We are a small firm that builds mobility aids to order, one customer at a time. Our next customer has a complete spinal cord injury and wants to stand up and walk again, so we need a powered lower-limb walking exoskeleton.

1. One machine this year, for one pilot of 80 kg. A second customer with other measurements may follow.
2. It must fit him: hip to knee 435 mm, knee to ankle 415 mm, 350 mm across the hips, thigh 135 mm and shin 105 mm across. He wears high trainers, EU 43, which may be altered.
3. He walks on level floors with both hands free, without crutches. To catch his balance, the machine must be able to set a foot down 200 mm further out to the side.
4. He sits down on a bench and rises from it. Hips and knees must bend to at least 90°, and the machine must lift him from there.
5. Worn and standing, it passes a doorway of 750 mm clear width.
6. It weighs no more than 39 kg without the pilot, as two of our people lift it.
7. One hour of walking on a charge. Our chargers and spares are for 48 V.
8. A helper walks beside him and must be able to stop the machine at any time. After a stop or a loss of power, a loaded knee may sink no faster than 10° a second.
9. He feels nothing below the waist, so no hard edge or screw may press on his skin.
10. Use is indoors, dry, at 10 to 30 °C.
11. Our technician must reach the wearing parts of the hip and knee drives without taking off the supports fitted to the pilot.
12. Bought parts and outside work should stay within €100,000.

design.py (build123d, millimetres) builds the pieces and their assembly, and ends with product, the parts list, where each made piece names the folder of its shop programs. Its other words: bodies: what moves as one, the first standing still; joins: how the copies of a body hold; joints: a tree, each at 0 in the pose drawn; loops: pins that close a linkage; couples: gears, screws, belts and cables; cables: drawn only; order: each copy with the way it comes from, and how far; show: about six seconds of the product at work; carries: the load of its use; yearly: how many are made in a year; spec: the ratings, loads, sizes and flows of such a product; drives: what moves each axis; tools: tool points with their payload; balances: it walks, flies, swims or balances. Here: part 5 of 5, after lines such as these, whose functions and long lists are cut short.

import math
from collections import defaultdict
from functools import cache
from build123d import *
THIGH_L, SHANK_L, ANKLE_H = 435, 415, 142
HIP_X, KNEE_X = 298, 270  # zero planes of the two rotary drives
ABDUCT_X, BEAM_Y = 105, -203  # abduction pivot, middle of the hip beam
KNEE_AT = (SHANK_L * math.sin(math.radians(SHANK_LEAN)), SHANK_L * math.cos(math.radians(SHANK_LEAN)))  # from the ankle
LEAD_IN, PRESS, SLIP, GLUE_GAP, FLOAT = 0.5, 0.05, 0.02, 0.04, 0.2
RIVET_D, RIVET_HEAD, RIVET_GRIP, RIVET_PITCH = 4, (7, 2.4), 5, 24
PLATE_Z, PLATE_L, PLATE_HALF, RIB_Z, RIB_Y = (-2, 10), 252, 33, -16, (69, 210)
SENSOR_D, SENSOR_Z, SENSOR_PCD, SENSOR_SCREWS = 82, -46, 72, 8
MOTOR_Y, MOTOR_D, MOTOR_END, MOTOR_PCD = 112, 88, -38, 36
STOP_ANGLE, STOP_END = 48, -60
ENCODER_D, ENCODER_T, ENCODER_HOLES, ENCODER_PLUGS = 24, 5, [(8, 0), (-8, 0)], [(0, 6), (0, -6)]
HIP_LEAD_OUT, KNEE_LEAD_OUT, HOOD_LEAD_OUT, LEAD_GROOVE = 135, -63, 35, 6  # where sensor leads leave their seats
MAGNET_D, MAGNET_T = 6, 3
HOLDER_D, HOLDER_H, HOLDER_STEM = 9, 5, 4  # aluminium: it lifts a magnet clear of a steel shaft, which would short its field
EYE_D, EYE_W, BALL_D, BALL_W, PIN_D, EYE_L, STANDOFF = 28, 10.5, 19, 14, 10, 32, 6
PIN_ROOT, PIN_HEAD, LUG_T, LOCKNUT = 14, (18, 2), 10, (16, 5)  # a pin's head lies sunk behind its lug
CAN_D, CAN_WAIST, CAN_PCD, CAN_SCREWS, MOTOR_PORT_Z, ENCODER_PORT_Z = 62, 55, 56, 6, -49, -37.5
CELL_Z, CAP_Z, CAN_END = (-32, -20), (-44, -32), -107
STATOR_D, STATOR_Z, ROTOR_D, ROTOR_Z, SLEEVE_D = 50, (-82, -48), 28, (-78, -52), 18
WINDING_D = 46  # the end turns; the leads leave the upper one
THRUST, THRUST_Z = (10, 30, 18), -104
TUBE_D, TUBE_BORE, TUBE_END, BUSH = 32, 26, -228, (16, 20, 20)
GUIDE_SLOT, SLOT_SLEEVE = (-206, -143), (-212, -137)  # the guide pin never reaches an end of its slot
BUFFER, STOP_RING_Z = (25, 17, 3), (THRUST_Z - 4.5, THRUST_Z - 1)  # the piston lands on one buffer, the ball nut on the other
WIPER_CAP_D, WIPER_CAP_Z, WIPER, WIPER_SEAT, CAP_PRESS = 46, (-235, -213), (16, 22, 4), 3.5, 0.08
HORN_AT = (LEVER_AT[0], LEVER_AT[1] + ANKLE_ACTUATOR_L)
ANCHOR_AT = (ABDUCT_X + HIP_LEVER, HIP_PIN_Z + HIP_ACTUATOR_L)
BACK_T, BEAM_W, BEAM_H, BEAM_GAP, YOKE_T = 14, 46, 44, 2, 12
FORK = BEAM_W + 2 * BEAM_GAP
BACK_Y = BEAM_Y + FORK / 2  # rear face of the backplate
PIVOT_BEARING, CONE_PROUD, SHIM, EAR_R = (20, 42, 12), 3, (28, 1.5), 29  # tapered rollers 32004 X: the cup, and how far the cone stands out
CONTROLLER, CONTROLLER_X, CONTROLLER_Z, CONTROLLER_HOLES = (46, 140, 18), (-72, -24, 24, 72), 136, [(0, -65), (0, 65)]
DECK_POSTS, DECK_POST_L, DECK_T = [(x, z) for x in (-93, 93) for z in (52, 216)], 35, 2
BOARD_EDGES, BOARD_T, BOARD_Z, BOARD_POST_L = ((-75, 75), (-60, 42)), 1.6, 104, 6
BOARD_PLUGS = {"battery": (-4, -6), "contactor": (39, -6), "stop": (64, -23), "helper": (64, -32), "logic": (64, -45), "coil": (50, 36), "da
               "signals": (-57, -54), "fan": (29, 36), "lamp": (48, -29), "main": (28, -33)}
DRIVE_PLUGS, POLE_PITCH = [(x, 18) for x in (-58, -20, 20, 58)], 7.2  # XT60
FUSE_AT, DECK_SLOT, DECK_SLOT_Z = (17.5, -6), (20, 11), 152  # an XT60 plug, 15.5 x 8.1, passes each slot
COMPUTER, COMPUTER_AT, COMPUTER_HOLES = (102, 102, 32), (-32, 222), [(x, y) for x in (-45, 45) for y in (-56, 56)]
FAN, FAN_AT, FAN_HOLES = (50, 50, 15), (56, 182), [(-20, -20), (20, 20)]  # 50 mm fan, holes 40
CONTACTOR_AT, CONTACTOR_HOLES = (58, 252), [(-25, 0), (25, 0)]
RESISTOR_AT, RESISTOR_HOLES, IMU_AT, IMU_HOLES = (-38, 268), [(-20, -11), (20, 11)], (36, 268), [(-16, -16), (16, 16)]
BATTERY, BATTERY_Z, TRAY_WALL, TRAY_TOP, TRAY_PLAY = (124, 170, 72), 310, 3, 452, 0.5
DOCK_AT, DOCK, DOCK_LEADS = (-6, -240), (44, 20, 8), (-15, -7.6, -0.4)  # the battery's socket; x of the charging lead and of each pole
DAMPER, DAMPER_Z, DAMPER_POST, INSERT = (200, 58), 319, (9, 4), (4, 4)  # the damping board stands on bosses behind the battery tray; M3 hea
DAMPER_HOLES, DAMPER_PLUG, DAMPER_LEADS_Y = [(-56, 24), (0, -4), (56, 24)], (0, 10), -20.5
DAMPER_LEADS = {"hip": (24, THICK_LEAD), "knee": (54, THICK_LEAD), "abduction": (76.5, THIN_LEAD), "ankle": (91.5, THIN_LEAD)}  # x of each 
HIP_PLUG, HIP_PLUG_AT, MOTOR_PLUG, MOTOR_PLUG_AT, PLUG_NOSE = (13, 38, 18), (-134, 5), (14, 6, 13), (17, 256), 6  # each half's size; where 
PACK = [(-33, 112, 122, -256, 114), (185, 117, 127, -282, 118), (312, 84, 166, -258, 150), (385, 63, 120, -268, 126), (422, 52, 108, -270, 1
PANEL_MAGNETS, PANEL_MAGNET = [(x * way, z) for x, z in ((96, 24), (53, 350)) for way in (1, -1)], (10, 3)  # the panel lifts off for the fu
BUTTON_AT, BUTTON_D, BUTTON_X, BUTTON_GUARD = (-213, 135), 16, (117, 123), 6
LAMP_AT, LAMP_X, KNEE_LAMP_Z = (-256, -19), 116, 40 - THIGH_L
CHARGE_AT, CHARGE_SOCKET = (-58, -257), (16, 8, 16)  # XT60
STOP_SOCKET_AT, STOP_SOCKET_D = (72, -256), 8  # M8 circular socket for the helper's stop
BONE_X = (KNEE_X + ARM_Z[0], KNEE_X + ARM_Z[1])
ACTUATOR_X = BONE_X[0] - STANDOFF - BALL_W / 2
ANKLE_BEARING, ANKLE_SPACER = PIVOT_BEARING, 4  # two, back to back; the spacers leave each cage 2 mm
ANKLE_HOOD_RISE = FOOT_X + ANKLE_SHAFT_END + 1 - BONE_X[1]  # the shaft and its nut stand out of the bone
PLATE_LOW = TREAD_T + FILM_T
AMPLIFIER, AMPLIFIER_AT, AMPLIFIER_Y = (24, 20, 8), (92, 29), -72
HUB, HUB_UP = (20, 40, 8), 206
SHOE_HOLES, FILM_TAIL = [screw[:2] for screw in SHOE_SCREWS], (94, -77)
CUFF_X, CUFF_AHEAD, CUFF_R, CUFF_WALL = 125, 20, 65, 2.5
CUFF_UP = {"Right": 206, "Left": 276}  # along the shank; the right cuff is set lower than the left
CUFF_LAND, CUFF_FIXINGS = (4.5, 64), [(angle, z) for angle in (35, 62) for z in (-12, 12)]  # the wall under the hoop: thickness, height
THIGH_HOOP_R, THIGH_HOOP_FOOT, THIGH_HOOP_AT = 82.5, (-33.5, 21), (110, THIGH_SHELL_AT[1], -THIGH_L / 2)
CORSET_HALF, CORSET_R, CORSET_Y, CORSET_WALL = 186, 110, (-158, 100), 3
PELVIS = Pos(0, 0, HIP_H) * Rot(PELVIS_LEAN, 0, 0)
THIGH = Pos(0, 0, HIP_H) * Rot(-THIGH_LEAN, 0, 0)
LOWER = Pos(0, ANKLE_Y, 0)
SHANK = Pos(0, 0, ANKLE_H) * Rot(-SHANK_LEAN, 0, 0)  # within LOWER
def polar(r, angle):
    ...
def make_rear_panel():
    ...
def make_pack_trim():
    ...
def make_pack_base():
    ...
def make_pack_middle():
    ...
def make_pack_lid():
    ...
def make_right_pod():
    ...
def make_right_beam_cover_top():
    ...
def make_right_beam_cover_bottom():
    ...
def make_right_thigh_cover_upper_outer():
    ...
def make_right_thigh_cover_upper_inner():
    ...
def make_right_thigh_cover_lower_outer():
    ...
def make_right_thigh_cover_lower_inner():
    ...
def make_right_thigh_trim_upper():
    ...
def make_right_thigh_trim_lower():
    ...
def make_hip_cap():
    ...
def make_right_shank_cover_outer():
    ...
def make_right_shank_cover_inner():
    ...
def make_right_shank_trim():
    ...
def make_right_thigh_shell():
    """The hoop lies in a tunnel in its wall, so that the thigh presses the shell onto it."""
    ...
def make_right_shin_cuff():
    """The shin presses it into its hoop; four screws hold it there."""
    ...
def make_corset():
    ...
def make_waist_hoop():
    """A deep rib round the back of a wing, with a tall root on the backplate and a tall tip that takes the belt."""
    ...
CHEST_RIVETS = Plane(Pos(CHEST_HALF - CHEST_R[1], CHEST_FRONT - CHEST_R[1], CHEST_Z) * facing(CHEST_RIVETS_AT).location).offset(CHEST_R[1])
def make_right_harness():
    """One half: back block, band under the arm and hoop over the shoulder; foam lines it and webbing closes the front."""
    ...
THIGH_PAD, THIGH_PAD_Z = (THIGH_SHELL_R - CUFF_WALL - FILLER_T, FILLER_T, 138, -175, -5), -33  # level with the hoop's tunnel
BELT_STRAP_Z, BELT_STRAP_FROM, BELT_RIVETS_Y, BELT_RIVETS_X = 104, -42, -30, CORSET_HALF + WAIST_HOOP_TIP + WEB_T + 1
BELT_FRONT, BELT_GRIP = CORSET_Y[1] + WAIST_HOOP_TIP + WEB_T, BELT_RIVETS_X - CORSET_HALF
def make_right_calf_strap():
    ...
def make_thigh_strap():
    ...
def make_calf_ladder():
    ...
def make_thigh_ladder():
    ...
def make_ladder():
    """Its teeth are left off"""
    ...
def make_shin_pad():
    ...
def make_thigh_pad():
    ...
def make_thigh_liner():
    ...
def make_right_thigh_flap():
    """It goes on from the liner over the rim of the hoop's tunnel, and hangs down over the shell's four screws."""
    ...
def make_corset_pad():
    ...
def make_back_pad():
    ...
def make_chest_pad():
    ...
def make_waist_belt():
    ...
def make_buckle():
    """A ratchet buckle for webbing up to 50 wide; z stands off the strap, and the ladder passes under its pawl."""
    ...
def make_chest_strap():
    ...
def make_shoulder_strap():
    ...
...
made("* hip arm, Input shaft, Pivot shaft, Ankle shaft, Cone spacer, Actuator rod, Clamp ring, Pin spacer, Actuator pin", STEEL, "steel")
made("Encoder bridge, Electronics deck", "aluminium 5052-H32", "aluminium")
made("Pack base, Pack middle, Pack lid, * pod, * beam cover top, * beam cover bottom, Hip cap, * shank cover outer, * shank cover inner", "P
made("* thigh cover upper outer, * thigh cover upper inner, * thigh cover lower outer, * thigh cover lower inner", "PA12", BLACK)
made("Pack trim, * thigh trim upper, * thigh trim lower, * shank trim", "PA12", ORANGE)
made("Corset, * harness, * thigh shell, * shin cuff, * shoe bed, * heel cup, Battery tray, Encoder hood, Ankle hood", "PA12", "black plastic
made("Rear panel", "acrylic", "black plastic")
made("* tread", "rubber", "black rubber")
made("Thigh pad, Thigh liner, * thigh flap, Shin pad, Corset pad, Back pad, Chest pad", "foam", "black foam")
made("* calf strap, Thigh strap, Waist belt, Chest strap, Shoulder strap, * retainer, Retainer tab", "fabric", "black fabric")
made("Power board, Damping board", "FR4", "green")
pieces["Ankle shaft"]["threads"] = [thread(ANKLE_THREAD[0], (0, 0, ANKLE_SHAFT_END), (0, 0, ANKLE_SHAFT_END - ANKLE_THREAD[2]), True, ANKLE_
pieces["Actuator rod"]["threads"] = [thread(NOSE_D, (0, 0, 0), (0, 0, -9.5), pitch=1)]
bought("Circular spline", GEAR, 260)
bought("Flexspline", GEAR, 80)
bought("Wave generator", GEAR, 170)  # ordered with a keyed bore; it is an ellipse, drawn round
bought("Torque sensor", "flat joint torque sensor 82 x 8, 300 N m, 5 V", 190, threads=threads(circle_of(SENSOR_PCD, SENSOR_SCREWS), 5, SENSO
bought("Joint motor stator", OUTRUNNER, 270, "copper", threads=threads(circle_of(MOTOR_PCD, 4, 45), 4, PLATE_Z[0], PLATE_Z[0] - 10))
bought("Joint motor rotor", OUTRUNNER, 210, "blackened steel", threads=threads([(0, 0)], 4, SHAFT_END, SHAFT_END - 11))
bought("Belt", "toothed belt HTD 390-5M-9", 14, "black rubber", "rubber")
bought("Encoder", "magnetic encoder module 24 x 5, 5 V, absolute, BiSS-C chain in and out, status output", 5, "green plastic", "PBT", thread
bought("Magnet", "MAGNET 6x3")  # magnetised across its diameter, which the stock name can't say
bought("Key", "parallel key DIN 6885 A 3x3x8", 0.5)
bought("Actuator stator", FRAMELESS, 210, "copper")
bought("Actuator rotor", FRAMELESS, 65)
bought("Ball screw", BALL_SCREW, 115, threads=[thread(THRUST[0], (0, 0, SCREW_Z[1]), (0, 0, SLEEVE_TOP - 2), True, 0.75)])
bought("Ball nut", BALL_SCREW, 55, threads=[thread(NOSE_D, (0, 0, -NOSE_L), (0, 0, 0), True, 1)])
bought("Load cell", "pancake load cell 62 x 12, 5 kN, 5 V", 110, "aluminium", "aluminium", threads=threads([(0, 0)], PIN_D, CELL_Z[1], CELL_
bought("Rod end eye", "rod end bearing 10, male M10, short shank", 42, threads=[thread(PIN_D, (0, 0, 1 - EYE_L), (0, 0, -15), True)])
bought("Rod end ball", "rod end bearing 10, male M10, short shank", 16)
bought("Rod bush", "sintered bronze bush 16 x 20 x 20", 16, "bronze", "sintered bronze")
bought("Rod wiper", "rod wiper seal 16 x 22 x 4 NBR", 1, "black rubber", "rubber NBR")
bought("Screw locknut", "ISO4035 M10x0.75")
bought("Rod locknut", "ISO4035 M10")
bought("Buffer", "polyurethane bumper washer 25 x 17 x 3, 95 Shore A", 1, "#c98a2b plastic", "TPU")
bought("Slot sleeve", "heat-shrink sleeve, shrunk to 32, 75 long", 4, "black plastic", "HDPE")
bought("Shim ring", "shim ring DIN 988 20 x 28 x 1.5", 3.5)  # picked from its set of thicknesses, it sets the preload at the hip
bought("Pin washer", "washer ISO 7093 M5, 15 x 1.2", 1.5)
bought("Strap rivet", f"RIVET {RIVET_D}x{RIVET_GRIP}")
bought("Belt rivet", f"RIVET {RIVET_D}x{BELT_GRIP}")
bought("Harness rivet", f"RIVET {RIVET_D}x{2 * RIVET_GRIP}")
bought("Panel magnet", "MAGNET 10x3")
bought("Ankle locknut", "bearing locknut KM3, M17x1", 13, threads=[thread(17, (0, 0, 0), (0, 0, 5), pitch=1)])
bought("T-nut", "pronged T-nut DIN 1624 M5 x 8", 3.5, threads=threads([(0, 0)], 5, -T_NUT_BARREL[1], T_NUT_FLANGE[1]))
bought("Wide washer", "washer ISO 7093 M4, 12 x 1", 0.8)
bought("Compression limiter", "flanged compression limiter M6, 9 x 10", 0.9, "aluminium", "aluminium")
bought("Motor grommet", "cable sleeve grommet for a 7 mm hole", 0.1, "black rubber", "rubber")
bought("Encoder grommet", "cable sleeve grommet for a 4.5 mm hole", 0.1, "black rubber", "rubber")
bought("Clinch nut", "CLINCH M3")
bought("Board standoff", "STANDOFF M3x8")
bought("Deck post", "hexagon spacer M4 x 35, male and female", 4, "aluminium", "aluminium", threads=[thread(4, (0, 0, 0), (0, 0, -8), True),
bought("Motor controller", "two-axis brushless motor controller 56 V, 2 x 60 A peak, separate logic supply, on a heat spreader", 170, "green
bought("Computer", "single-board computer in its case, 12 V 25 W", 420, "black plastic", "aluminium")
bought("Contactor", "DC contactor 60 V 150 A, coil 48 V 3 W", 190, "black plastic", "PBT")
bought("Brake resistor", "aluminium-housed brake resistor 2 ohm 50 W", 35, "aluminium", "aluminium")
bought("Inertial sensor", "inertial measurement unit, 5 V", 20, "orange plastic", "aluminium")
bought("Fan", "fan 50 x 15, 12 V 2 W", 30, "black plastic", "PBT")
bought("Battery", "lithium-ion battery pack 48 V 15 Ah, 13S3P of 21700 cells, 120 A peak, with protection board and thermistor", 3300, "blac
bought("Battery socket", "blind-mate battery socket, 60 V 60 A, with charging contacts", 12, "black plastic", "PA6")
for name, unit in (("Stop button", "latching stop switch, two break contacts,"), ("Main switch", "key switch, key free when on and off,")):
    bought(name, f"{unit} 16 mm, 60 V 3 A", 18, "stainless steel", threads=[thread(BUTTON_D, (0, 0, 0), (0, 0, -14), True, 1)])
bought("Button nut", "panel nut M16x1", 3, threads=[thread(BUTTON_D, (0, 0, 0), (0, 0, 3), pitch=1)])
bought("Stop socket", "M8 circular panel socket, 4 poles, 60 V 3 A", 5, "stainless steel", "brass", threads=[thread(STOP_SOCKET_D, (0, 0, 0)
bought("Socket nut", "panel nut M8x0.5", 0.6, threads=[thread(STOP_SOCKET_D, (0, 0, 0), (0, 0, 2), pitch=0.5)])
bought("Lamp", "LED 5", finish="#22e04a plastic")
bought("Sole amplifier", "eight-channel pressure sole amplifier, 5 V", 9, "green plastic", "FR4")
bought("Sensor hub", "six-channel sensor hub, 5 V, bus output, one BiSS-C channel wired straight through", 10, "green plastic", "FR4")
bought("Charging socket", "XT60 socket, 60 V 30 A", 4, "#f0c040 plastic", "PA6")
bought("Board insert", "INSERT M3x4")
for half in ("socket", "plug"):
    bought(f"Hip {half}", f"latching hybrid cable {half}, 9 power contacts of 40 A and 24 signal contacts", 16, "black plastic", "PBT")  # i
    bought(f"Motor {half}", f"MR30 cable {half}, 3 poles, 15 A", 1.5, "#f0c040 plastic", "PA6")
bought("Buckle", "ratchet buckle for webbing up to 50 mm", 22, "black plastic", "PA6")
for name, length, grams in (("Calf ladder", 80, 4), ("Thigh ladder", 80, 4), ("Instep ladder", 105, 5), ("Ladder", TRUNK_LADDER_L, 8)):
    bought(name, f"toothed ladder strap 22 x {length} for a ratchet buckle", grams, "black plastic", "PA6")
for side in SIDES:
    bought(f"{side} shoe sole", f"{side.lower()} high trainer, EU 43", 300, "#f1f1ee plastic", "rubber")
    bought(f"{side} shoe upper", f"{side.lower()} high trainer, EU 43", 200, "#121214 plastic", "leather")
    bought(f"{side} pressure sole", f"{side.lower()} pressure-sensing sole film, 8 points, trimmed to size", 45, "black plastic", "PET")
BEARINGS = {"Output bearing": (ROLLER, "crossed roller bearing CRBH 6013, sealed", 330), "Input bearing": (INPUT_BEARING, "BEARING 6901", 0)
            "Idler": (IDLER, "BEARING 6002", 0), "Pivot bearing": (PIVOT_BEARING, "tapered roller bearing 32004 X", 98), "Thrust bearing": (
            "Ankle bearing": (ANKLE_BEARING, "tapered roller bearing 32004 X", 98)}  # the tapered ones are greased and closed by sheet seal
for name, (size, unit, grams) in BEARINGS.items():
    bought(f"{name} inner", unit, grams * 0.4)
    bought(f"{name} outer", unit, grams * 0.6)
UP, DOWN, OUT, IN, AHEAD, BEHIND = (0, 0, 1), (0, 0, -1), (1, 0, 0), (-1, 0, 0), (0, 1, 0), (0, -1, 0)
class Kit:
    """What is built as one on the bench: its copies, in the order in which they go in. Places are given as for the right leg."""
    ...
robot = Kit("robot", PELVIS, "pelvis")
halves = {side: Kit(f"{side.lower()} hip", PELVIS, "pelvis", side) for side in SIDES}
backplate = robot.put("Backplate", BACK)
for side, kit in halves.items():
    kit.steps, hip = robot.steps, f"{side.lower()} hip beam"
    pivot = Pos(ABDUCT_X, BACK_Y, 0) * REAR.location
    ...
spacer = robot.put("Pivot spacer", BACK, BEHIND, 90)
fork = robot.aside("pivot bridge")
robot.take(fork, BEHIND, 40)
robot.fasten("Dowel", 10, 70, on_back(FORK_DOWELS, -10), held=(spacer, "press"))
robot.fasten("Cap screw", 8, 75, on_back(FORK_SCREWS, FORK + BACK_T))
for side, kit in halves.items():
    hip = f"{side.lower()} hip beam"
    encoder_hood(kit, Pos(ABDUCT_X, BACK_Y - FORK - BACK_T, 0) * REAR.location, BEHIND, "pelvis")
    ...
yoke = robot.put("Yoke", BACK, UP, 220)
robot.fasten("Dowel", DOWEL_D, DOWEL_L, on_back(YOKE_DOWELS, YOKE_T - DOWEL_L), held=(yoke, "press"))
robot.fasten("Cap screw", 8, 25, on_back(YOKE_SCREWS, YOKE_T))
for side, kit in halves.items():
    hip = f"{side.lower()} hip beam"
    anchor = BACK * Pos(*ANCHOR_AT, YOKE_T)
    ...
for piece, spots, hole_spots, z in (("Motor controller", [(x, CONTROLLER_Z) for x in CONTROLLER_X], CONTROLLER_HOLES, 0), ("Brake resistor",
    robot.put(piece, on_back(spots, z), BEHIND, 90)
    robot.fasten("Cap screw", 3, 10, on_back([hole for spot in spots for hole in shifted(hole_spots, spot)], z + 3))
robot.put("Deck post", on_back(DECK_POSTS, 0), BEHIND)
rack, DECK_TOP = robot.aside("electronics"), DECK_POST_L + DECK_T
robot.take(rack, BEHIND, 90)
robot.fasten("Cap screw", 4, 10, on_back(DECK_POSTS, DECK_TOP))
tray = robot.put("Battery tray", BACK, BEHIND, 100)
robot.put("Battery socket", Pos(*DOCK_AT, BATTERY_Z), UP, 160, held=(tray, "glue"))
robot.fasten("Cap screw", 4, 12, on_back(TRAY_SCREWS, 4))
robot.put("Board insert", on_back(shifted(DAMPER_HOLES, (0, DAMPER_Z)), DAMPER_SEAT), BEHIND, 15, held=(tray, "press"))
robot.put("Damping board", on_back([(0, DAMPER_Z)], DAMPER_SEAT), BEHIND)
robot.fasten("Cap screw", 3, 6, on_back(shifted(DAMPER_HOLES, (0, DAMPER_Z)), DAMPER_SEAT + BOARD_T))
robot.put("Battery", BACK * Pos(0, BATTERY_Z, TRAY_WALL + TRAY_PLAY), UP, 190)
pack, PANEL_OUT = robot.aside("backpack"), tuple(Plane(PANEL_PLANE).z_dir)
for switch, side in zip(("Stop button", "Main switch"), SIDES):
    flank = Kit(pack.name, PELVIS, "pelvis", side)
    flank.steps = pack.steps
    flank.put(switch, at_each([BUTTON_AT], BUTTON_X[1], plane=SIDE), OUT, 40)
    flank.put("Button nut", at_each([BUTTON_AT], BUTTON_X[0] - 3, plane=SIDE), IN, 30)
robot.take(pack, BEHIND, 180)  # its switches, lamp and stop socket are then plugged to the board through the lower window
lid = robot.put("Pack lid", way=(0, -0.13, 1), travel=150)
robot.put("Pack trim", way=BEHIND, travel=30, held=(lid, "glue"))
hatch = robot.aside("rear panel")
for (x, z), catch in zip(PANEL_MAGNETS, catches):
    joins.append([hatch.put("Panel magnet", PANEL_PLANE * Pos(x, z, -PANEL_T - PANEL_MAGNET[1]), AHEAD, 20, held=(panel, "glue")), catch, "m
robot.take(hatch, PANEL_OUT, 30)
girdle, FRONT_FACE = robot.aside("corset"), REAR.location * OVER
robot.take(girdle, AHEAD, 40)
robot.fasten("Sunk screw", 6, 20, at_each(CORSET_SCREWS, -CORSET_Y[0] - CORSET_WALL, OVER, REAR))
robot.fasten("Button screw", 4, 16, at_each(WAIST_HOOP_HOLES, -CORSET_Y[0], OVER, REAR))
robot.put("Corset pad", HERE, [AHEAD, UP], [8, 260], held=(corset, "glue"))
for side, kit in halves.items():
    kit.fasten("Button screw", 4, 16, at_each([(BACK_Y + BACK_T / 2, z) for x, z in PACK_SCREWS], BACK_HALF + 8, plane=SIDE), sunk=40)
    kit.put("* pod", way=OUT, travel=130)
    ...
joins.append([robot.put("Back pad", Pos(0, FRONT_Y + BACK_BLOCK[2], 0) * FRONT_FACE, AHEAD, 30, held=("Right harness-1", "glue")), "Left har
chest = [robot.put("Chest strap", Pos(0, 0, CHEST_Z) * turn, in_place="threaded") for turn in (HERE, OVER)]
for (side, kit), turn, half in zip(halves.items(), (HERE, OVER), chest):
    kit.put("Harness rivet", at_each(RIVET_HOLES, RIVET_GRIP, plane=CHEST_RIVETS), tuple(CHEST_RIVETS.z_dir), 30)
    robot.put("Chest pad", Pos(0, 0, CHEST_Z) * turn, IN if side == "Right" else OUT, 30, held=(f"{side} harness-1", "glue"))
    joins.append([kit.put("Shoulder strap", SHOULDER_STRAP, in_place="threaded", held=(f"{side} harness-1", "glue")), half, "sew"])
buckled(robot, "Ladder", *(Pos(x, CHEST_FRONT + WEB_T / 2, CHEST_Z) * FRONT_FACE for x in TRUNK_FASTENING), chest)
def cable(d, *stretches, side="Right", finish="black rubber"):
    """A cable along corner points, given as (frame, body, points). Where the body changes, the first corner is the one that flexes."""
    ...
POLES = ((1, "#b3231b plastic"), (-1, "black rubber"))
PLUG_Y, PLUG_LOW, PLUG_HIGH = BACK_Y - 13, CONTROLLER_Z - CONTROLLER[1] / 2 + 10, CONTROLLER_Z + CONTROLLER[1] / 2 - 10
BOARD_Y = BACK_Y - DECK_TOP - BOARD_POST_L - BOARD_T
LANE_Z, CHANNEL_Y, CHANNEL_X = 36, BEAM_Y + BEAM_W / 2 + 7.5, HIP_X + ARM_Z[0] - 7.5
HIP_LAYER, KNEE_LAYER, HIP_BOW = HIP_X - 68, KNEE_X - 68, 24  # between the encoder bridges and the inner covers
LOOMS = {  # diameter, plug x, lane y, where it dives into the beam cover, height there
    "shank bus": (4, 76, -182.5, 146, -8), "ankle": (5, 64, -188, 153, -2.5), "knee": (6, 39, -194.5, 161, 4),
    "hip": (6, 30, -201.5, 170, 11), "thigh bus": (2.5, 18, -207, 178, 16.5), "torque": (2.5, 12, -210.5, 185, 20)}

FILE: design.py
def leg_cables(side):
    hip, thigh, shank, sole, pod, calf = (f"{side.lower()} {link}" for link in ("hip beam", "thigh", "shank", "foot", "abduction actuator", "ankle actuator"))
    along, knee, motors = LOWER * SHANK, -THIGH_L, (-MOTOR_Y, MOTOR_Y - THIGH_L)
    run = lambda d, *stretches, **more: cable(d, *stretches, side=side, **more)

    def loom(name, *rest):
        (d, x, lane, dive, z), finish = LOOMS[name], "#2b7d86 plastic" if name == "shank bus" else "black rubber"
        run(d, (PELVIS, "pelvis", [(x, PLUG_Y + (d < 5.5) * 2.5, PLUG_LOW), (x, lane, LANE_Z), (dive - 30, lane, LANE_Z)]),
            (PELVIS, hip, [(dive, CHANNEL_Y, LANE_Z - 4), (dive + 12 + (20 - z) * 0.8, CHANNEL_Y, z), (CHANNEL_X, CHANNEL_Y, z), (CHANNEL_X, HIP_PLUG_AT[0] - HIP_PLUG[2], z)]), finish=finish)
        run(d, (PELVIS, hip, [(CHANNEL_X, y, z) for y in (HIP_PLUG_AT[0] + HIP_PLUG[2], -108)]), *rest, finish=finish)

    def over_hip(y, z):
        """Over the hip's axis and down ahead of it, so that flexion slackens the loom."""
        x, bow = HIP_LAYER - 0.6, z + HIP_BOW
        return [(PELVIS, hip, [(CHANNEL_X - 3, -82, z), (x, -60, z), (x, -30, bow)]), (THIGH, thigh, [(x, bow, bow), (x, bow, -30), (x, y, -88), (x, y, -120)])]

    def over_knee(y, z, leaves, x):
        """Behind the knee's axis, out along the arm, and across the edge of its ring."""
        edge = polar(66, leaves)
        return [(at, KNEE_AT[0] + u, ANKLE_H + KNEE_AT[1] + v) for at, (u, v) in ((KNEE_LAYER + 1.5, (y, z)), (KNEE_LAYER + 4, edge), (x, edge))]

    hip_face, knee_face, plug = HIP_X + STOP_END, KNEE_X + STOP_END, MOTOR_Y + 51
    loom("hip", *over_hip(-11, 11), (THIGH, thigh, [(HIP_LAYER + 2, -8, -plug - 6), (HIP_X + PLATE_Z[0] - 12, 0, -plug)]))
    loom("knee", *over_hip(-18, 4), (THIGH, thigh, [(HIP_LAYER, -13, -200), (HIP_LAYER - 2, -11, knee + plug), (KNEE_X + PLATE_Z[0] - 12, 0, knee + plug)]))
    loom("thigh bus", (PELVIS, hip, [(CHANNEL_X - 2, -82, 16.5), (CHANNEL_X - 2, -62, 16.5), (CHANNEL_X - 2, -34, 6), (HIP_LAYER - 1.5, -15, 6)]), (THIGH, thigh, [(HIP_LAYER - 1.5, 0, 6), (hip_face, 0, 6)]))
    loom("torque", (PELVIS, hip, [(CHANNEL_X + 1, -96, 26), *((HIP_X - 43.7, *at) for at in ((-76, 30), polar(68, HIP_LEAD_OUT), polar(SENSOR_D / 2, HIP_LEAD_OUT)))]))
    port_y, top = HORN_AT[0] + CAN_D / 2, HORN_AT[1] + ANKLE_H
    motor_x, (lead_y, lead_up) = BONE_X[1] + MOTOR_PLUG[1] / 2, MOTOR_PLUG_AT
    loom("ankle", *over_hip(-24.5, -2.5), (THIGH, thigh, [(HIP_LAYER - 1, -19.5, -172), (221, -18, -262), (KNEE_LAYER + 1.5, -20, -325), (KNEE_LAYER + 1.5, -20, knee + 50)]),
         (LOWER, shank, [*over_knee(-20, -1, -50, 257), (259, 97, 464), (260, 93, 440)]), (along, shank, [(motor_x, lead_y, lead_up + MOTOR_PLUG[2] + rise) for rise in (12, 0)]))
    run(5, (along, shank, [(motor_x, lead_y, lead_up - MOTOR_PLUG[2] - drop) for drop in (0, 8)]), (LOWER, shank, [(244, 50, 342), (244, 34, 292), (240, -8, 318), (ACTUATOR_X, -8, top + MOTOR_PORT_Z)]),
         (LOWER, calf, [(ACTUATOR_X, y, top + MOTOR_PORT_Z) for y in (port_y + 2, HORN_AT[0] + WINDING_D / 2)]))
    loom("shank bus", *over_hip(-30, -8), (THIGH, thigh, [(HIP_LAYER - 6, -19.5, -172), (214, -18, -266), (KNEE_LAYER + 1, -27, -318), (KNEE_LAYER + 1, -27, knee + 50)]),
         (LOWER, shank, [*over_knee(-27, -4, -56, 247), (253, 102, 462), (253, 102, 430), (248, 101, 296), (238, 76, 276)]), (along, shank, [(BONE_X[1] + 4, 36, HUB_UP), (BONE_X[1] + 4, HUB[0] / 2, HUB_UP)]))

    layer = HIP_LAYER - 1.5
    run(2.5, (THIGH, thigh, [(hip_face, 0, -6), (layer, 0, -6), (layer, 0, -20), (layer + 6, 0, -34), (layer + 6, 0, -84), (layer, 0, -94), (layer, 0, motors[0] + 6), (hip_face, 0, motors[0] + 6)]))
    run(2.5, (THIGH, thigh, [(hip_face, 0, motors[0] - 6), (layer, 0, motors[0] - 6), (layer, 12, -160), (222, 12, -240), (KNEE_LAYER + 4, 8, -280), (KNEE_LAYER - 1.5, 0, motors[1] + 6), (knee_face, 0, motors[1] + 6)]))
    layer = KNEE_LAYER - 1.5
    run(2.5, (THIGH, thigh, [(knee_face, 0, motors[1] - 6), (layer, 0, motors[1] - 6), (layer, -9, KNEE_LAMP_Z), (layer, 0, knee + 6), (knee_face, 0, knee + 6)]))
    for pole, colour in POLES:
        x, y = KNEE_LAYER + 0.55 * pole, 0.55 * pole
        run(1, (THIGH, thigh, [(knee_face, y, knee - 6), (x, y, knee - 6), (x, 16, knee - 6), (x, 16, KNEE_LAMP_Z), (x, 1, KNEE_LAMP_Z)]), finish=colour)

    hub_x, hub_top, hub_low = BONE_X[1] + 4, HUB_UP + HUB[1] / 2, HUB_UP - HUB[1] / 2
    lead = [(KNEE_X - 43.7, KNEE_AT[0] + y, ANKLE_H + KNEE_AT[1] + z) for y, z in (polar(SENSOR_D / 2, KNEE_LEAD_OUT), polar(66, KNEE_LEAD_OUT))]
    run(2.5, (LOWER, shank, [*lead, (251, 94, 472), (249, 92, 446), (240, 66, 434)]), (along, shank, [(hub_x, 0, hub_top + 30), (hub_x, 0, hub_top)]))
    for z, up, depth in ((ENCODER_PORT_Z, HUB_UP + 6, CAN_D / 2 - ENCODER_D / 2), (sum(CELL_Z) / 2, HUB_UP + 14, 0)):
        run(2.5, (along, shank, [(hub_x, -HUB[0] / 2, up), (hub_x, -40, up)]), (LOWER, shank, [(ACTUATOR_X + 4, 6, top + z - 4), (ACTUATOR_X, -12, top + z)]), (LOWER, calf, [(ACTUATOR_X, port_y - depth, top + z)]))
    hood = [(BONE_X[1] + ANKLE_HOOD_RISE + HOLDER_H + ENCODER_T / 2, y, ANKLE_H + z) for y, z in (polar(44, HOOD_LEAD_OUT), polar(ENCODER_D / 2, HOOD_LEAD_OUT))]
    run(2.5, (along, shank, [(hub_x, 5, hub_low), (hub_x, 5, hub_low - 16), (hub_x, 18, 135)]), (LOWER, shank, hood))
    run(4, (along, shank, [(hub_x, -5, hub_low), (hub_x, -5, hub_low - 16)]), (LOWER, shank, [(hub_x, -16, 270), (230, -56, 165), (204, -84, 134), (192, -83, 104)]),
        (LOWER, sole, [(189, -99, 62), (170, -95, 22), (134, -92, 22), (117, AMPLIFIER_Y - 4, 26), (AMPLIFIER_AT[0] + AMPLIFIER[0] / 2, AMPLIFIER_Y - 4, 26)]), finish="#cfcabd plastic" if side == "Left" else "black rubber")
    run(1, (LOWER, sole, [(*FILM_TAIL, AMPLIFIER_AT[1] - AMPLIFIER[1] / 2), (*FILM_TAIL, PLATE_LOW)]))

    x, z = ANCHOR_AT
    for d, plug_x, over, port, r in ((5, 86, 228, MOTOR_PORT_Z, WINDING_D / 2), (2.5, 79, 235, ENCODER_PORT_Z, ENCODER_D / 2), (2.5, 63, 238.5, sum(CELL_Z) / 2, CAN_D / 2)):
        run(d, (PELVIS, "pelvis", [(plug_x - 2, PLUG_Y, PLUG_HIGH), (plug_x - 2, PLUG_Y - 4, over), (108, BEAM_Y, over), (128, BEAM_Y, z + port)]), (PELVIS, pod, [(x - r, BEAM_Y, z + port)]))
    hood = [(ABDUCT_X + u, BACK_Y - FORK - BACK_T - HOLDER_H - ENCODER_T / 2, v) for u, v in (polar(ENCODER_D / 2, 180 - HOOD_LEAD_OUT), polar(34, 180 - HOOD_LEAD_OUT))]
    run(2.5, (PELVIS, "pelvis", [*hood, (84, -249, 44), (87, -228, PLUG_LOW + 6), (87, BACK_Y - CONTROLLER[2], PLUG_LOW + 6)]))

    under, behind, low = DAMPER_Z + DAMPER_LEADS_Y, BACK_Y - DECK_POST_L + 3.5, (BACK_Y - CONTROLLER[2], PLUG_LOW + 6)
    for name, lane, rest in (("hip", 24, [(24, behind, 246), (30, behind + 5, 200), (30, behind, 100), (30, *low)]), ("knee", 45, [(45, behind, 130), (44, behind, 100), (40, *low)]),
                             ("abduction", 61, [(61, behind, 250), (70, behind + 8, 216), (70, PLUG_Y, PLUG_HIGH)]), ("ankle", 68, [(68, behind, 130), (68, behind, 100), (66, *low)])):
        x, (d, *_) = DAMPER_LEADS[name]
        run(d, (PELVIS, "pelvis", [(x, BACK_Y - DAMPER_SEAT + y, under) for y in (0, 8)] + [(lane, behind, under), (lane, behind, under - 17), *rest]))


def in_pack(d, points, finish="black rubber"):
    cable(d, (PELVIS, "pelvis", points), finish=finish)


def from_board(at, rise, aside=0):
    return [(at[0] + aside, y, BOARD_Z + at[1]) for y in (BOARD_Y, BOARD_Y - rise)]


for side in SIDES:
    leg_cables(side)
DECK_Y, COMPUTER_LOW, CONTACTOR_LOW = BACK_Y - DECK_TOP, COMPUTER_AT[1] - COMPUTER[1] / 2, CONTACTOR_AT[1] - 22
for way, colour in POLES:
    pole = way * POLE_PITCH / 2
    x = BOARD_PLUGS["battery"][0] + pole
    in_pack(5, [*from_board(BOARD_PLUGS["battery"], 34, pole), (x, BOARD_Y - 34, 268), (x, DOCK_AT[1], 290), (x, DOCK_AT[1], BATTERY_Z)], colour)
    x = BOARD_PLUGS["contactor"][0] + pole
    in_pack(5, [*from_board(BOARD_PLUGS["contactor"], 34, pole), (x, BOARD_Y - 34, 170), (x + 12 + pole, -250, 210), (x + 12 + pole, -250, CONTACTOR_LOW)], "#b3231b plastic")
    for at in DRIVE_PLUGS:
        x = at[0] + pole
        in_pack(4, [*from_board(at, 30, pole), (x, BOARD_Y - 30, DECK_SLOT_Z), (x, PLUG_Y, DECK_SLOT_Z), (x, PLUG_Y, PLUG_HIGH - 12)], colour)
    in_pack(1.2, [*from_board(BOARD_PLUGS["fan"], 14 + way, 1.25 * way), (BOARD_PLUGS["fan"][0] + 1.25 * way, BOARD_Y - 14 - way, 156), (22, DECK_Y - 14 - way, 176), (FAN_AT[0] - FAN[0] / 2, DECK_Y - 9 - way, 184)], colour)
    in_pack(1, [*from_board(BOARD_PLUGS["lamp"], 39 + way, 1.25 * way), (84 + way, LAMP_AT[0] - 5 - way, 14), (92, LAMP_AT[0] - way, LAMP_AT[1]), (LAMP_X - 4, LAMP_AT[0] - way, LAMP_AT[1])], colour)
in_pack(4, [(*CHARGE_AT, PACK[0][0] + 9), (*CHARGE_AT, 20), (-40, -264, 70), (-40, -262, 200), (DOCK_LEADS[0] - 2, -257, 268), (DOCK_LEADS[0], DOCK_AT[1], 290), (DOCK_LEADS[0], DOCK_AT[1], BATTERY_Z)])
in_pack(4, [*from_board(BOARD_PLUGS["computer"], 16), (BOARD_PLUGS["computer"][0], BOARD_Y - 16, COMPUTER_LOW)])
in_pack(3, [*from_board(BOARD_PLUGS["signals"], 30), (-70, BOARD_Y - 32, 110), (-70, BOARD_Y - 16, 150), (-70, BOARD_Y - 16, COMPUTER_LOW)])
damper_y, damper_z = BACK_Y - DAMPER_SEAT - BOARD_T, DAMPER_Z + DAMPER_PLUG[1]
in_pack(3, [*from_board(BOARD_PLUGS["damper"], 20), (27, BOARD_Y - 20, 190), (27, BOARD_Y - 24, 250), (DAMPER_PLUG[0], damper_y - 24, 292), (DAMPER_PLUG[0], damper_y - 24, damper_z), (DAMPER_PLUG[0], damper_y, damper_z)])
in_pack(3, [*from_board(BOARD_PLUGS["coil"], 16), (50, BOARD_Y - 16, 165), (70, BOARD_Y - 16, 205), (70, BOARD_Y - 16, CONTACTOR_LOW)])
in_pack(3, [*from_board(BOARD_PLUGS["stop"], 20), (86.5, BOARD_Y - 20, BUTTON_AT[1]), (86.5, *BUTTON_AT), (BUTTON_X[1] - 26, *BUTTON_AT)])
in_pack(3, [*from_board(BOARD_PLUGS["main"], 24), (-86.5, BOARD_Y - 22, 70), (-86.5, BOARD_Y - 20, BUTTON_AT[1]), (-86.5, *BUTTON_AT), (26 - BUTTON_X[1], *BUTTON_AT)])
in_pack(3, [*from_board(BOARD_PLUGS["helper"], 26), (STOP_SOCKET_AT[0], STOP_SOCKET_AT[1] + 4, 44), (*STOP_SOCKET_AT, 10), (*STOP_SOCKET_AT, PACK[0][0] + 12)])
in_pack(2.5, [*from_board(BOARD_PLUGS["logic"], 16), (40, BOARD_Y - 16, 34), (7, PLUG_Y - 6, 34), (7, PLUG_Y, PLUG_LOW)])  # logic supply and enable; they share the fieldbus cable from there on
in_pack(3, [(-16, DECK_Y, 232), (-16, PLUG_Y, 232), (-16, PLUG_Y, PLUG_HIGH)])
for a, b in ((-57, -39), (-9, 9), (39, 57)):
    in_pack(2.5, [(a, PLUG_Y, PLUG_HIGH), (a, PLUG_Y, PLUG_HIGH + 12), (b, PLUG_Y, PLUG_HIGH + 12), (b, PLUG_Y, PLUG_HIGH)])
in_pack(3, [(-31, PLUG_Y, PLUG_HIGH), (-31, PLUG_Y, 218), (-38, -199, 238), (-38, -199, RESISTOR_AT[1] - 7.5)])
in_pack(2.5, [(-10, DECK_Y, 244), (-10, -199, 244), (4, -199, IMU_AT[1]), (IMU_AT[0] - 20, -199, IMU_AT[1])])


if __name__ == "__main__":
    assembly = Compound(children=[
        *[at * make_backplate() for at in places["Backplate"]],  # Backplate
        *[at * make_pivot_spacer() for at in places["Pivot spacer"]],  # Pivot spacer
        *[at * make_pivot_bridge() for at in places["Pivot bridge"]],  # Pivot bridge
        *[at * make_yoke() for at in places["Yoke"]],  # Yoke
        *[at * make_hip_beam() for at in places["Hip beam"]],  # Hip beam
        *[at * make_right_hip_arm() for at in places["Right hip arm"]],  # Right hip arm
        *[at * make_left_hip_arm() for at in places["Left hip arm"]],  # Left hip arm
        *[at * make_thigh_bone() for at in places["Thigh bone"]],  # Thigh bone
        *[at * make_bone_spacer() for at in places["Bone spacer"]],  # Bone spacer
        *[at * make_thigh_bracket() for at in places["Thigh bracket"]],  # Thigh bracket
        *[at * make_thigh_hoop() for at in places["Thigh hoop"]],  # Thigh hoop
        *[at * make_right_shank_bone() for at in places["Right shank bone"]],  # Right shank bone
        *[at * make_left_shank_bone() for at in places["Left shank bone"]],  # Left shank bone
        *[at * make_right_foot_bracket() for at in places["Right foot bracket"]],  # Right foot bracket
        *[at * make_left_foot_bracket() for at in places["Left foot bracket"]],  # Left foot bracket
        *[at * make_right_footplate() for at in places["Right footplate"]],  # Right footplate
        *[at * make_left_footplate() for at in places["Left footplate"]],  # Left footplate
        *[at * make_bearing_housing() for at in places["Bearing housing"]],  # Bearing housing
        *[at * make_bearing_spacer() for at in places["Bearing spacer"]],  # Bearing spacer
        *[at * make_output_hub() for at in places["Output hub"]],  # Output hub
        *[at * make_input_pulley() for at in places["Input pulley"]],  # Input pulley
        *[at * make_motor_pulley() for at in places["Motor pulley"]],  # Motor pulley
        *[at * make_stop_block() for at in places["Stop block"]],  # Stop block
        *[at * make_mirrored_stop_block() for at in places["Mirrored stop block"]],  # Mirrored stop block
        *[at * make_stop_ring() for at in places["Stop ring"]],  # Stop ring
        *[at * make_magnet_post() for at in places["Magnet post"]],  # Magnet post
        *[at * make_magnet_holder() for at in places["Magnet holder"]],  # Magnet holder
        *[at * make_ankle_housing() for at in places["Ankle housing"]],  # Ankle housing
        *[at * make_cup_spacer() for at in places["Cup spacer"]],  # Cup spacer
        *[at * make_motor_can() for at in places["Motor can"]],  # Motor can
        *[at * make_encoder_cap() for at in places["Encoder cap"]],  # Encoder cap
        *[at * make_rotor_sleeve() for at in places["Rotor sleeve"]],  # Rotor sleeve
        *[at * make_actuator_tube() for at in places["Actuator tube"]],  # Actuator tube
        *[at * make_strap_stud() for at in places["Strap stud"]],  # Strap stud
        *[at * make_tensioner() for at in places["Tensioner"]],  # Tensioner
        *[at * make_shin_hoop() for at in places["Shin hoop"]],  # Shin hoop
        *[at * make_waist_hoop() for at in places["Waist hoop"]],  # Waist hoop
        *[at * make_wiper_cap() for at in places["Wiper cap"]],  # Wiper cap
        *[at * make_input_shaft() for at in places["Input shaft"]],  # Input shaft
        *[at * make_pivot_shaft() for at in places["Pivot shaft"]],  # Pivot shaft
        *[at * make_ankle_shaft() for at in places["Ankle shaft"]],  # Ankle shaft
        *[at * make_cone_spacer() for at in places["Cone spacer"]],  # Cone spacer
        *[at * make_actuator_rod() for at in places["Actuator rod"]],  # Actuator rod
        *[at * make_clamp_ring() for at in places["Clamp ring"]],  # Clamp ring
        *[at * make_pin_spacer() for at in places["Pin spacer"]],  # Pin spacer
        *[at * make_actuator_pin() for at in places["Actuator pin"]],  # Actuator pin
        *[at * make_encoder_bridge() for at in places["Encoder bridge"]],  # Encoder bridge
        *[at * make_electronics_deck() for at in places["Electronics deck"]],  # Electronics deck
        *[at * make_pack_base() for at in places["Pack base"]],  # Pack base
        *[at * make_pack_middle() for at in places["Pack middle"]],  # Pack middle
        *[at * make_pack_lid() for at in places["Pack lid"]],  # Pack lid
        *[at * make_right_pod() for at in places["Right pod"]],  # Right pod
        *[at * make_left_pod() for at in places["Left pod"]],  # Left pod
        *[at * make_right_beam_cover_top() for at in places["Right beam cover top"]],  # Right beam cover top
        *[at * make_left_beam_cover_top() for at in places["Left beam cover top"]],  # Left beam cover top
        *[at * make_right_beam_cover_bottom() for at in places["Right beam cover bottom"]],  # Right beam cover bottom
        *[at * make_left_beam_cover_bottom() for at in places["Left beam cover bottom"]],  # Left beam cover bottom
        *[at * make_hip_cap() for at in places["Hip cap"]],  # Hip cap
        *[at * make_right_shank_cover_outer() for at in places["Right shank cover outer"]],  # Right shank cover outer
        *[at * make_left_shank_cover_outer() for at in places["Left shank cover outer"]],  # Left shank cover outer
        *[at * make_right_shank_cover_inner() for at in places["Right shank cover inner"]],  # Right shank cover inner
        *[at * make_left_shank_cover_inner() for at in places["Left shank cover inner"]],  # Left shank cover inner
        *[at * make_right_thigh_cover_upper_outer() for at in places["Right thigh cover upper outer"]],  # Right thigh cover upper outer
        *[at * make_left_thigh_cover_upper_outer() for at in places["Left thigh cover upper outer"]],  # Left thigh cover upper outer
        *[at * make_right_thigh_cover_upper_inner() for at in places["Right thigh cover upper inner"]],  # Right thigh cover upper inner
        *[at * make_left_thigh_cover_upper_inner() for at in places["Left thigh cover upper inner"]],  # Left thigh cover upper inner
        *[at * make_right_thigh_cover_lower_outer() for at in places["Right thigh cover lower outer"]],  # Right thigh cover lower outer
        *[at * make_left_thigh_cover_lower_outer() for at in places["Left thigh cover lower outer"]],  # Left thigh cover lower outer
        *[at * make_right_thigh_cover_lower_inner() for at in places["Right thigh cover lower inner"]],  # Right thigh cover lower inner

        *[at * make_left_thigh_cover_lower_inner() for at in places["Left thigh cover lower inner"]],  # Left thigh cover lower inner
        *[at * make_pack_trim() for at in places["Pack trim"]],  # Pack trim
        *[at * make_right_thigh_trim_upper() for at in places["Right thigh trim upper"]],  # Right thigh trim upper
        *[at * make_left_thigh_trim_upper() for at in places["Left thigh trim upper"]],  # Left thigh trim upper
        *[at * make_right_thigh_trim_lower() for at in places["Right thigh trim lower"]],  # Right thigh trim lower
        *[at * make_left_thigh_trim_lower() for at in places["Left thigh trim lower"]],  # Left thigh trim lower
        *[at * make_right_shank_trim() for at in places["Right shank trim"]],  # Right shank trim
        *[at * make_left_shank_trim() for at in places["Left shank trim"]],  # Left shank trim
        *[at * make_corset() for at in places["Corset"]],  # Corset
        *[at * make_right_harness() for at in places["Right harness"]],  # Right harness
        *[at * make_left_harness() for at in places["Left harness"]],  # Left harness
        *[at * make_right_thigh_shell() for at in places["Right thigh shell"]],  # Right thigh shell
        *[at * make_left_thigh_shell() for at in places["Left thigh shell"]],  # Left thigh shell
        *[at * make_right_shin_cuff() for at in places["Right shin cuff"]],  # Right shin cuff
        *[at * make_left_shin_cuff() for at in places["Left shin cuff"]],  # Left shin cuff
        *[at * make_right_shoe_bed() for at in places["Right shoe bed"]],  # Right shoe bed
        *[at * make_left_shoe_bed() for at in places["Left shoe bed"]],  # Left shoe bed
        *[at * make_right_heel_cup() for at in places["Right heel cup"]],  # Right heel cup
        *[at * make_left_heel_cup() for at in places["Left heel cup"]],  # Left heel cup
        *[at * make_battery_tray() for at in places["Battery tray"]],  # Battery tray
        *[at * make_encoder_hood() for at in places["Encoder hood"]],  # Encoder hood
        *[at * make_ankle_hood() for at in places["Ankle hood"]],  # Ankle hood
        *[at * make_rear_panel() for at in places["Rear panel"]],  # Rear panel
        *[at * make_right_tread() for at in places["Right tread"]],  # Right tread
        *[at * make_left_tread() for at in places["Left tread"]],  # Left tread
        *[at * make_thigh_pad() for at in places["Thigh pad"]],  # Thigh pad
        *[at * make_thigh_liner() for at in places["Thigh liner"]],  # Thigh liner
        *[at * make_right_thigh_flap() for at in places["Right thigh flap"]],  # Right thigh flap
        *[at * make_left_thigh_flap() for at in places["Left thigh flap"]],  # Left thigh flap
        *[at * make_shin_pad() for at in places["Shin pad"]],  # Shin pad
        *[at * make_corset_pad() for at in places["Corset pad"]],  # Corset pad
        *[at * make_back_pad() for at in places["Back pad"]],  # Back pad
        *[at * make_chest_pad() for at in places["Chest pad"]],  # Chest pad
        *[at * make_right_calf_strap() for at in places["Right calf strap"]],  # Right calf strap
        *[at * make_left_calf_strap() for at in places["Left calf strap"]],  # Left calf strap
        *[at * make_thigh_strap() for at in places["Thigh strap"]],  # Thigh strap
        *[at * make_waist_belt() for at in places["Waist belt"]],  # Waist belt
        *[at * make_chest_strap() for at in places["Chest strap"]],  # Chest strap
        *[at * make_shoulder_strap() for at in places["Shoulder strap"]],  # Shoulder strap
        *[at * make_right_retainer() for at in places["Right retainer"]],  # Right retainer
        *[at * make_left_retainer() for at in places["Left retainer"]],  # Left retainer
        *[at * make_retainer_tab() for at in places["Retainer tab"]],  # Retainer tab
        *[at * make_power_board() for at in places["Power board"]],  # Power board
        *[at * make_damping_board() for at in places["Damping board"]],  # Damping board
        *[at * make_circular_spline() for at in places["Circular spline"]],  # Circular spline
        *[at * make_flexspline() for at in places["Flexspline"]],  # Flexspline
        *[at * make_wave_generator() for at in places["Wave generator"]],  # Wave generator
        *[at * make_torque_sensor() for at in places["Torque sensor"]],  # Torque sensor
        *[at * make_joint_motor_stator() for at in places["Joint motor stator"]],  # Joint motor stator
        *[at * make_joint_motor_rotor() for at in places["Joint motor rotor"]],  # Joint motor rotor
        *[at * make_belt() for at in places["Belt"]],  # Belt
        *[at * make_encoder() for at in places["Encoder"]],  # Encoder
        *[at * ring(MAGNET_D, 0, MAGNET_T) for at in places["Magnet"]],  # Magnet
        *[at * make_key() for at in places["Key"]],  # Key
        *[at * make_actuator_stator() for at in places["Actuator stator"]],  # Actuator stator
        *[at * ring(ROTOR_D, SLEEVE_D, ROTOR_Z[1] - ROTOR_Z[0]) for at in places["Actuator rotor"]],  # Actuator rotor
        *[at * make_ball_screw() for at in places["Ball screw"]],  # Ball screw
        *[at * make_ball_nut() for at in places["Ball nut"]],  # Ball nut
        *[at * make_load_cell() for at in places["Load cell"]],  # Load cell
        *[at * make_rod_end_eye() for at in places["Rod end eye"]],  # Rod end eye
        *[at * make_rod_end_ball() for at in places["Rod end ball"]],  # Rod end ball
        *[at * ring(BUSH[1], BUSH[0], BUSH[2]) for at in places["Rod bush"]],  # Rod bush
        *[at * ring(WIPER[1], WIPER[0], WIPER[2]) for at in places["Rod wiper"]],  # Rod wiper
        *[at * hexagon_nut(THRUST[0], *LOCKNUT) for at in places["Screw locknut"]],  # Screw locknut
        *[at * hexagon_nut(PIN_D, *LOCKNUT) for at in places["Rod locknut"]],  # Rod locknut
        *[at * ring(*BUFFER) for at in places["Buffer"]],  # Buffer
        *[at * ring(TUBE_D + 1.2, TUBE_D - PRESS, SLOT_SLEEVE[1] - SLOT_SLEEVE[0]) for at in places["Slot sleeve"]],  # Slot sleeve
        *[at * ring(SHIM[0], PIVOT_BEARING[0] + 0.1, SHIM[1]) for at in places["Shim ring"]],  # Shim ring
        *[at * ring(15, 5.3, 1.2) for at in places["Pin washer"]],  # Pin washer
        *[at * rivet(RIVET_GRIP) for at in places["Strap rivet"]],  # Strap rivet
        *[at * rivet(BELT_GRIP) for at in places["Belt rivet"]],  # Belt rivet
        *[at * rivet(2 * RIVET_GRIP) for at in places["Harness rivet"]],  # Harness rivet
        *[at * ring(PANEL_MAGNET[0], 0, PANEL_MAGNET[1]) for at in places["Panel magnet"]],  # Panel magnet
        *[at * ring(28, 17, 5) for at in places["Ankle locknut"]],  # Ankle locknut
        *[at * make_t_nut() for at in places["T-nut"]],  # T-nut
        *[at * ring(12, 4.3, 1) for at in places["Wide washer"]],  # Wide washer
        *[at * make_compression_limiter() for at in places["Compression limiter"]],  # Compression limiter
        *[at * make_motor_grommet() for at in places["Motor grommet"]],  # Motor grommet
        *[at * make_encoder_grommet() for at in places["Encoder grommet"]],  # Encoder grommet
        *[at * make_clinch_nut() for at in places["Clinch nut"]],  # Clinch nut
        *[at * make_board_insert() for at in places["Board insert"]],  # Board insert
        *[at * ring(4.2, 3, DECK_T + BOARD_POST_L) for at in places["Board standoff"]],  # Board standoff
        *[at * hexagon_post(4, 7, DECK_POST_L) for at in places["Deck post"]],  # Deck post
        *[at * make_motor_controller() for at in places["Motor controller"]],  # Motor controller
        *[at * make_computer() for at in places["Computer"]],  # Computer
        *[at * make_contactor() for at in places["Contactor"]],  # Contactor
        *[at * make_brake_resistor() for at in places["Brake resistor"]],  # Brake resistor
        *[at * make_inertial_sensor() for at in places["Inertial sensor"]],  # Inertial sensor
        *[at * make_fan() for at in places["Fan"]],  # Fan
        *[at * make_battery() for at in places["Battery"]],  # Battery
        *[at * make_battery_socket() for at in places["Battery socket"]],  # Battery socket
        *[at * make_stop_button() for at in places["Stop button"]],  # Stop button
        *[at * make_main_switch() for at in places["Main switch"]],  # Main switch
        *[at * hexagon_nut(BUTTON_D, 19, 3) for at in places["Button nut"]],  # Button nut
        *[at * make_stop_socket() for at in places["Stop socket"]],  # Stop socket
        *[at * hexagon_nut(STOP_SOCKET_D, 10, 2) for at in places["Socket nut"]],  # Socket nut
        *[at * make_lamp() for at in places["Lamp"]],  # Lamp
        *[at * make_sole_amplifier() for at in places["Sole amplifier"]],  # Sole amplifier
        *[at * make_sensor_hub() for at in places["Sensor hub"]],  # Sensor hub
        *[at * make_charging_socket() for at in places["Charging socket"]],  # Charging socket
        *[at * cable_socket(HIP_PLUG) for at in places["Hip socket"]],  # Hip socket
        *[at * cable_plug(HIP_PLUG) for at in places["Hip plug"]],  # Hip plug
        *[at * cable_socket(MOTOR_PLUG) for at in places["Motor socket"]],  # Motor socket
        *[at * cable_plug(MOTOR_PLUG) for at in places["Motor plug"]],  # Motor plug
        *[at * make_buckle() for at in places["Buckle"]],  # Buckle
        *[at * make_calf_ladder() for at in places["Calf ladder"]],  # Calf ladder
        *[at * make_thigh_ladder() for at in places["Thigh ladder"]],  # Thigh ladder
        *[at * make_instep_ladder() for at in places["Instep ladder"]],  # Instep ladder
        *[at * make_ladder() for at in places["Ladder"]],  # Ladder
        *[at * make_right_shoe_sole() for at in places["Right shoe sole"]],  # Right shoe sole
        *[at * make_right_shoe_upper() for at in places["Right shoe upper"]],  # Right shoe upper
        *[at * make_right_pressure_sole() for at in places["Right pressure sole"]],  # Right pressure sole
        *[at * make_left_shoe_sole() for at in places["Left shoe sole"]],  # Left shoe sole
        *[at * make_left_shoe_upper() for at in places["Left shoe upper"]],  # Left shoe upper
        *[at * make_left_pressure_sole() for at in places["Left pressure sole"]],  # Left pressure sole
        *[at * bearing(BEARINGS["Output bearing"][0], False) for at in places["Output bearing inner"]],  # Output bearing inner
        *[at * bearing(BEARINGS["Output bearing"][0], True) for at in places["Output bearing outer"]],  # Output bearing outer
        *[at * bearing(BEARINGS["Input bearing"][0], False) for at in places["Input bearing inner"]],  # Input bearing inner
        *[at * bearing(BEARINGS["Input bearing"][0], True) for at in places["Input bearing outer"]],  # Input bearing outer
        *[at * bearing(BEARINGS["Tail bearing"][0], False) for at in places["Tail bearing inner"]],  # Tail bearing inner
        *[at * bearing(BEARINGS["Tail bearing"][0], True) for at in places["Tail bearing outer"]],  # Tail bearing outer
        *[at * bearing(BEARINGS["Idler"][0], False) for at in places["Idler inner"]],  # Idler inner
        *[at * bearing(BEARINGS["Idler"][0], True) for at in places["Idler outer"]],  # Idler outer
        *[at * cone(PIVOT_BEARING) for at in places["Pivot bearing inner"]],  # Pivot bearing inner
        *[at * bearing(BEARINGS["Pivot bearing"][0], True) for at in places["Pivot bearing outer"]],  # Pivot bearing outer
        *[at * bearing(BEARINGS["Thrust bearing"][0], False) for at in places["Thrust bearing inner"]],  # Thrust bearing inner
        *[at * bearing(BEARINGS["Thrust bearing"][0], True) for at in places["Thrust bearing outer"]],  # Thrust bearing outer
        *[at * cone(ANKLE_BEARING) for at in places["Ankle bearing inner"]],  # Ankle bearing inner
        *[at * bearing(BEARINGS["Ankle bearing"][0], True) for at in places["Ankle bearing outer"]],  # Ankle bearing outer
        *[at * dowel(6, 24) for at in places["Dowel 6x24"]],  # Dowel 6x24
        *[at * dowel(10, 70) for at in places["Dowel 10x70"]],  # Dowel 10x70
        *[at * cap_screw(8, 75) for at in places["Cap screw M8x75"]],  # Cap screw M8x75
        *[at * button_screw(2.5, 6) for at in places["Button screw M2.5x6"]],  # Button screw M2.5x6
        *[at * cap_screw(3, 16) for at in places["Cap screw M3x16"]],  # Cap screw M3x16
        *[at * dowel(4, 8) for at in places["Dowel 4x8"]],  # Dowel 4x8
        *[at * cap_screw(4, 12) for at in places["Cap screw M4x12"]],  # Cap screw M4x12
        *[at * cap_screw(3, 30) for at in places["Cap screw M3x30"]],  # Cap screw M3x30
        *[at * dowel(10, 45) for at in places["Dowel 10x45"]],  # Dowel 10x45
        *[at * set_screw(5, 6) for at in places["Set screw M5x6"]],  # Set screw M5x6
        *[at * cap_screw(8, 25) for at in places["Cap screw M8x25"]],  # Cap screw M8x25
        *[at * button_screw(5, 10) for at in places["Button screw M5x10"]],  # Button screw M5x10
        *[at * sunk_screw(5, 20) for at in places["Sunk screw M5x20"]],  # Sunk screw M5x20
        *[at * tapping_screw(3.5, 13) for at in places["Tapping screw 3.5x13"]],  # Tapping screw 3.5x13
        *[at * sunk_screw(5, 70) for at in places["Sunk screw M5x70"]],  # Sunk screw M5x70
        *[at * sunk_screw(5, 50) for at in places["Sunk screw M5x50"]],  # Sunk screw M5x50
        *[at * button_screw(6, 12) for at in places["Button screw M6x12"]],  # Button screw M6x12
        *[at * cap_screw(5, 35) for at in places["Cap screw M5x35"]],  # Cap screw M5x35
        *[at * cap_screw(6, 35) for at in places["Cap screw M6x35"]],  # Cap screw M6x35
        *[at * cap_screw(4, 25) for at in places["Cap screw M4x25"]],  # Cap screw M4x25
        *[at * cap_screw(6, 20) for at in places["Cap screw M6x20"]],  # Cap screw M6x20
        *[at * cap_screw(4, 16) for at in places["Cap screw M4x16"]],  # Cap screw M4x16
        *[at * button_screw(4, 10) for at in places["Button screw M4x10"]],  # Button screw M4x10
        *[at * button_screw(4, 20) for at in places["Button screw M4x20"]],  # Button screw M4x20
        *[at * button_screw(4, 30) for at in places["Button screw M4x30"]],  # Button screw M4x30
        *[at * dowel(5, 40) for at in places["Dowel 5x40"]],  # Dowel 5x40
        *[at * sunk_screw(8, 50) for at in places["Sunk screw M8x50"]],  # Sunk screw M8x50
        *[at * cap_screw(5, 14) for at in places["Cap screw M5x14"]],  # Cap screw M5x14
        *[at * cap_screw(2.5, 6) for at in places["Cap screw M2.5x6"]],  # Cap screw M2.5x6
        *[at * cap_screw(6, 16) for at in places["Cap screw M6x16"]],  # Cap screw M6x16
        *[at * button_screw(5, 12) for at in places["Button screw M5x12"]],  # Button screw M5x12
        *[at * tapping_screw(3.5, 25) for at in places["Tapping screw 3.5x25"]],  # Tapping screw 3.5x25
        *[at * sunk_screw(4, 10) for at in places["Sunk screw M4x10"]],  # Sunk screw M4x10
        *[at * cap_screw(8, 30) for at in places["Cap screw M8x30"]],  # Cap screw M8x30
        *[at * button_screw(3, 8) for at in places["Button screw M3x8"]],  # Button screw M3x8
        *[at * cap_screw(3, 10) for at in places["Cap screw M3x10"]],  # Cap screw M3x10
        *[at * cap_screw(3, 6) for at in places["Cap screw M3x6"]],  # Cap screw M3x6
        *[at * cap_screw(3, 8) for at in places["Cap screw M3x8"]],  # Cap screw M3x8
        *[at * cap_screw(3, 20) for at in places["Cap screw M3x20"]],  # Cap screw M3x20
        *[at * cap_screw(4, 10) for at in places["Cap screw M4x10"]],  # Cap screw M4x10
        *[at * sunk_screw(6, 20) for at in places["Sunk screw M6x20"]],  # Sunk screw M6x20
        *[at * button_screw(4, 16) for at in places["Button screw M4x16"]],  # Button screw M4x16
    ])

PILOT_KG = 80


def stance(right, left):
    """Abduction, hip, knee and ankle of each leg, from standing."""
    return {f"{side} {axis}": angle for side, angles in (("right", right), ("left", left)) for axis, angle in zip(("abduction", "hip", "knee", "ankle"), angles)}


LIFTED, REACHING, BEARING, TRAILING = (6, 58, 66, 6), (2, 28, 8, -18), (-4, 0, 0, 0), (0, -10, 8, 8)
product = {
    "name": "Walking exoskeleton",
    "yearly": 1,
    "pieces": pieces,
    "bodies": bodies,
    "joins": joins,
    "joints": joints,
    "loops": loops,
    "couples": couples,
    "drives": drives,
    "cables": cables,
    "balances": True,
    "tools": [{"on": "Corset-1", "at": robot.point(0, -30, 60), "payload_kg": PILOT_KG}],  # the pilot: his own bones carry his weight to the shoes, and the shells keep them upright
    "carries": [{"on": ["Right shoe bed-1", "Left shoe bed-1"], "newtons": PILOT_KG * 10}],
    "order": robot.steps,
    "show": [{"light": True, "seconds": 0.3},
             {"move": stance(LIFTED, BEARING), "seconds": 1.2}, {"move": stance(REACHING, TRAILING), "seconds": 1},
             {"move": stance(BEARING, LIFTED), "seconds": 1.5}, {"move": stance(TRAILING, REACHING), "seconds": 1},
             {"move": stance((0, 0, 0, 0), (0, 0, 0, 0)), "seconds": 1}],
    "spec": {"grams": 39000, "volts": 48, "run_hours": 1,
             "loads": [{"on": f"{side} {shell}-1", "newtons": push, "way": way, "at": at} for side in SIDES for shell, push, way, at in (
                 ("shin cuff", 700, AHEAD, Kit("", LOWER * SHANK, "", side).point(CUFF_X, CUFF_AHEAD + CUFF_R - CUFF_LAND[0], CUFF_UP[side])),  # the knee's rated torque
                 ("thigh shell", 620, BEHIND, Kit("", THIGH, "", side).point(THIGH_HOOP_AT[0] + 10, THIGH_HOOP_AT[1] - THIGH_PAD[0], THIGH_HOOP_AT[2] - 20)),  # the pilot, rising from a chair
                 ("harness", 250, AHEAD, halves[side].point(*CHEST_RIVETS.origin)))]  # the hip's rated torque
             + [{"on": f"Waist hoop-{k}", "newtons": 200, "way": way, "at": halves[side].point(CORSET_HALF, BELT_RIVETS_Y, BELT_STRAP_Z)}  # the trunk, in single stance
                for k, side, way in zip((1, 2), SIDES, (OUT, IN))]},
}
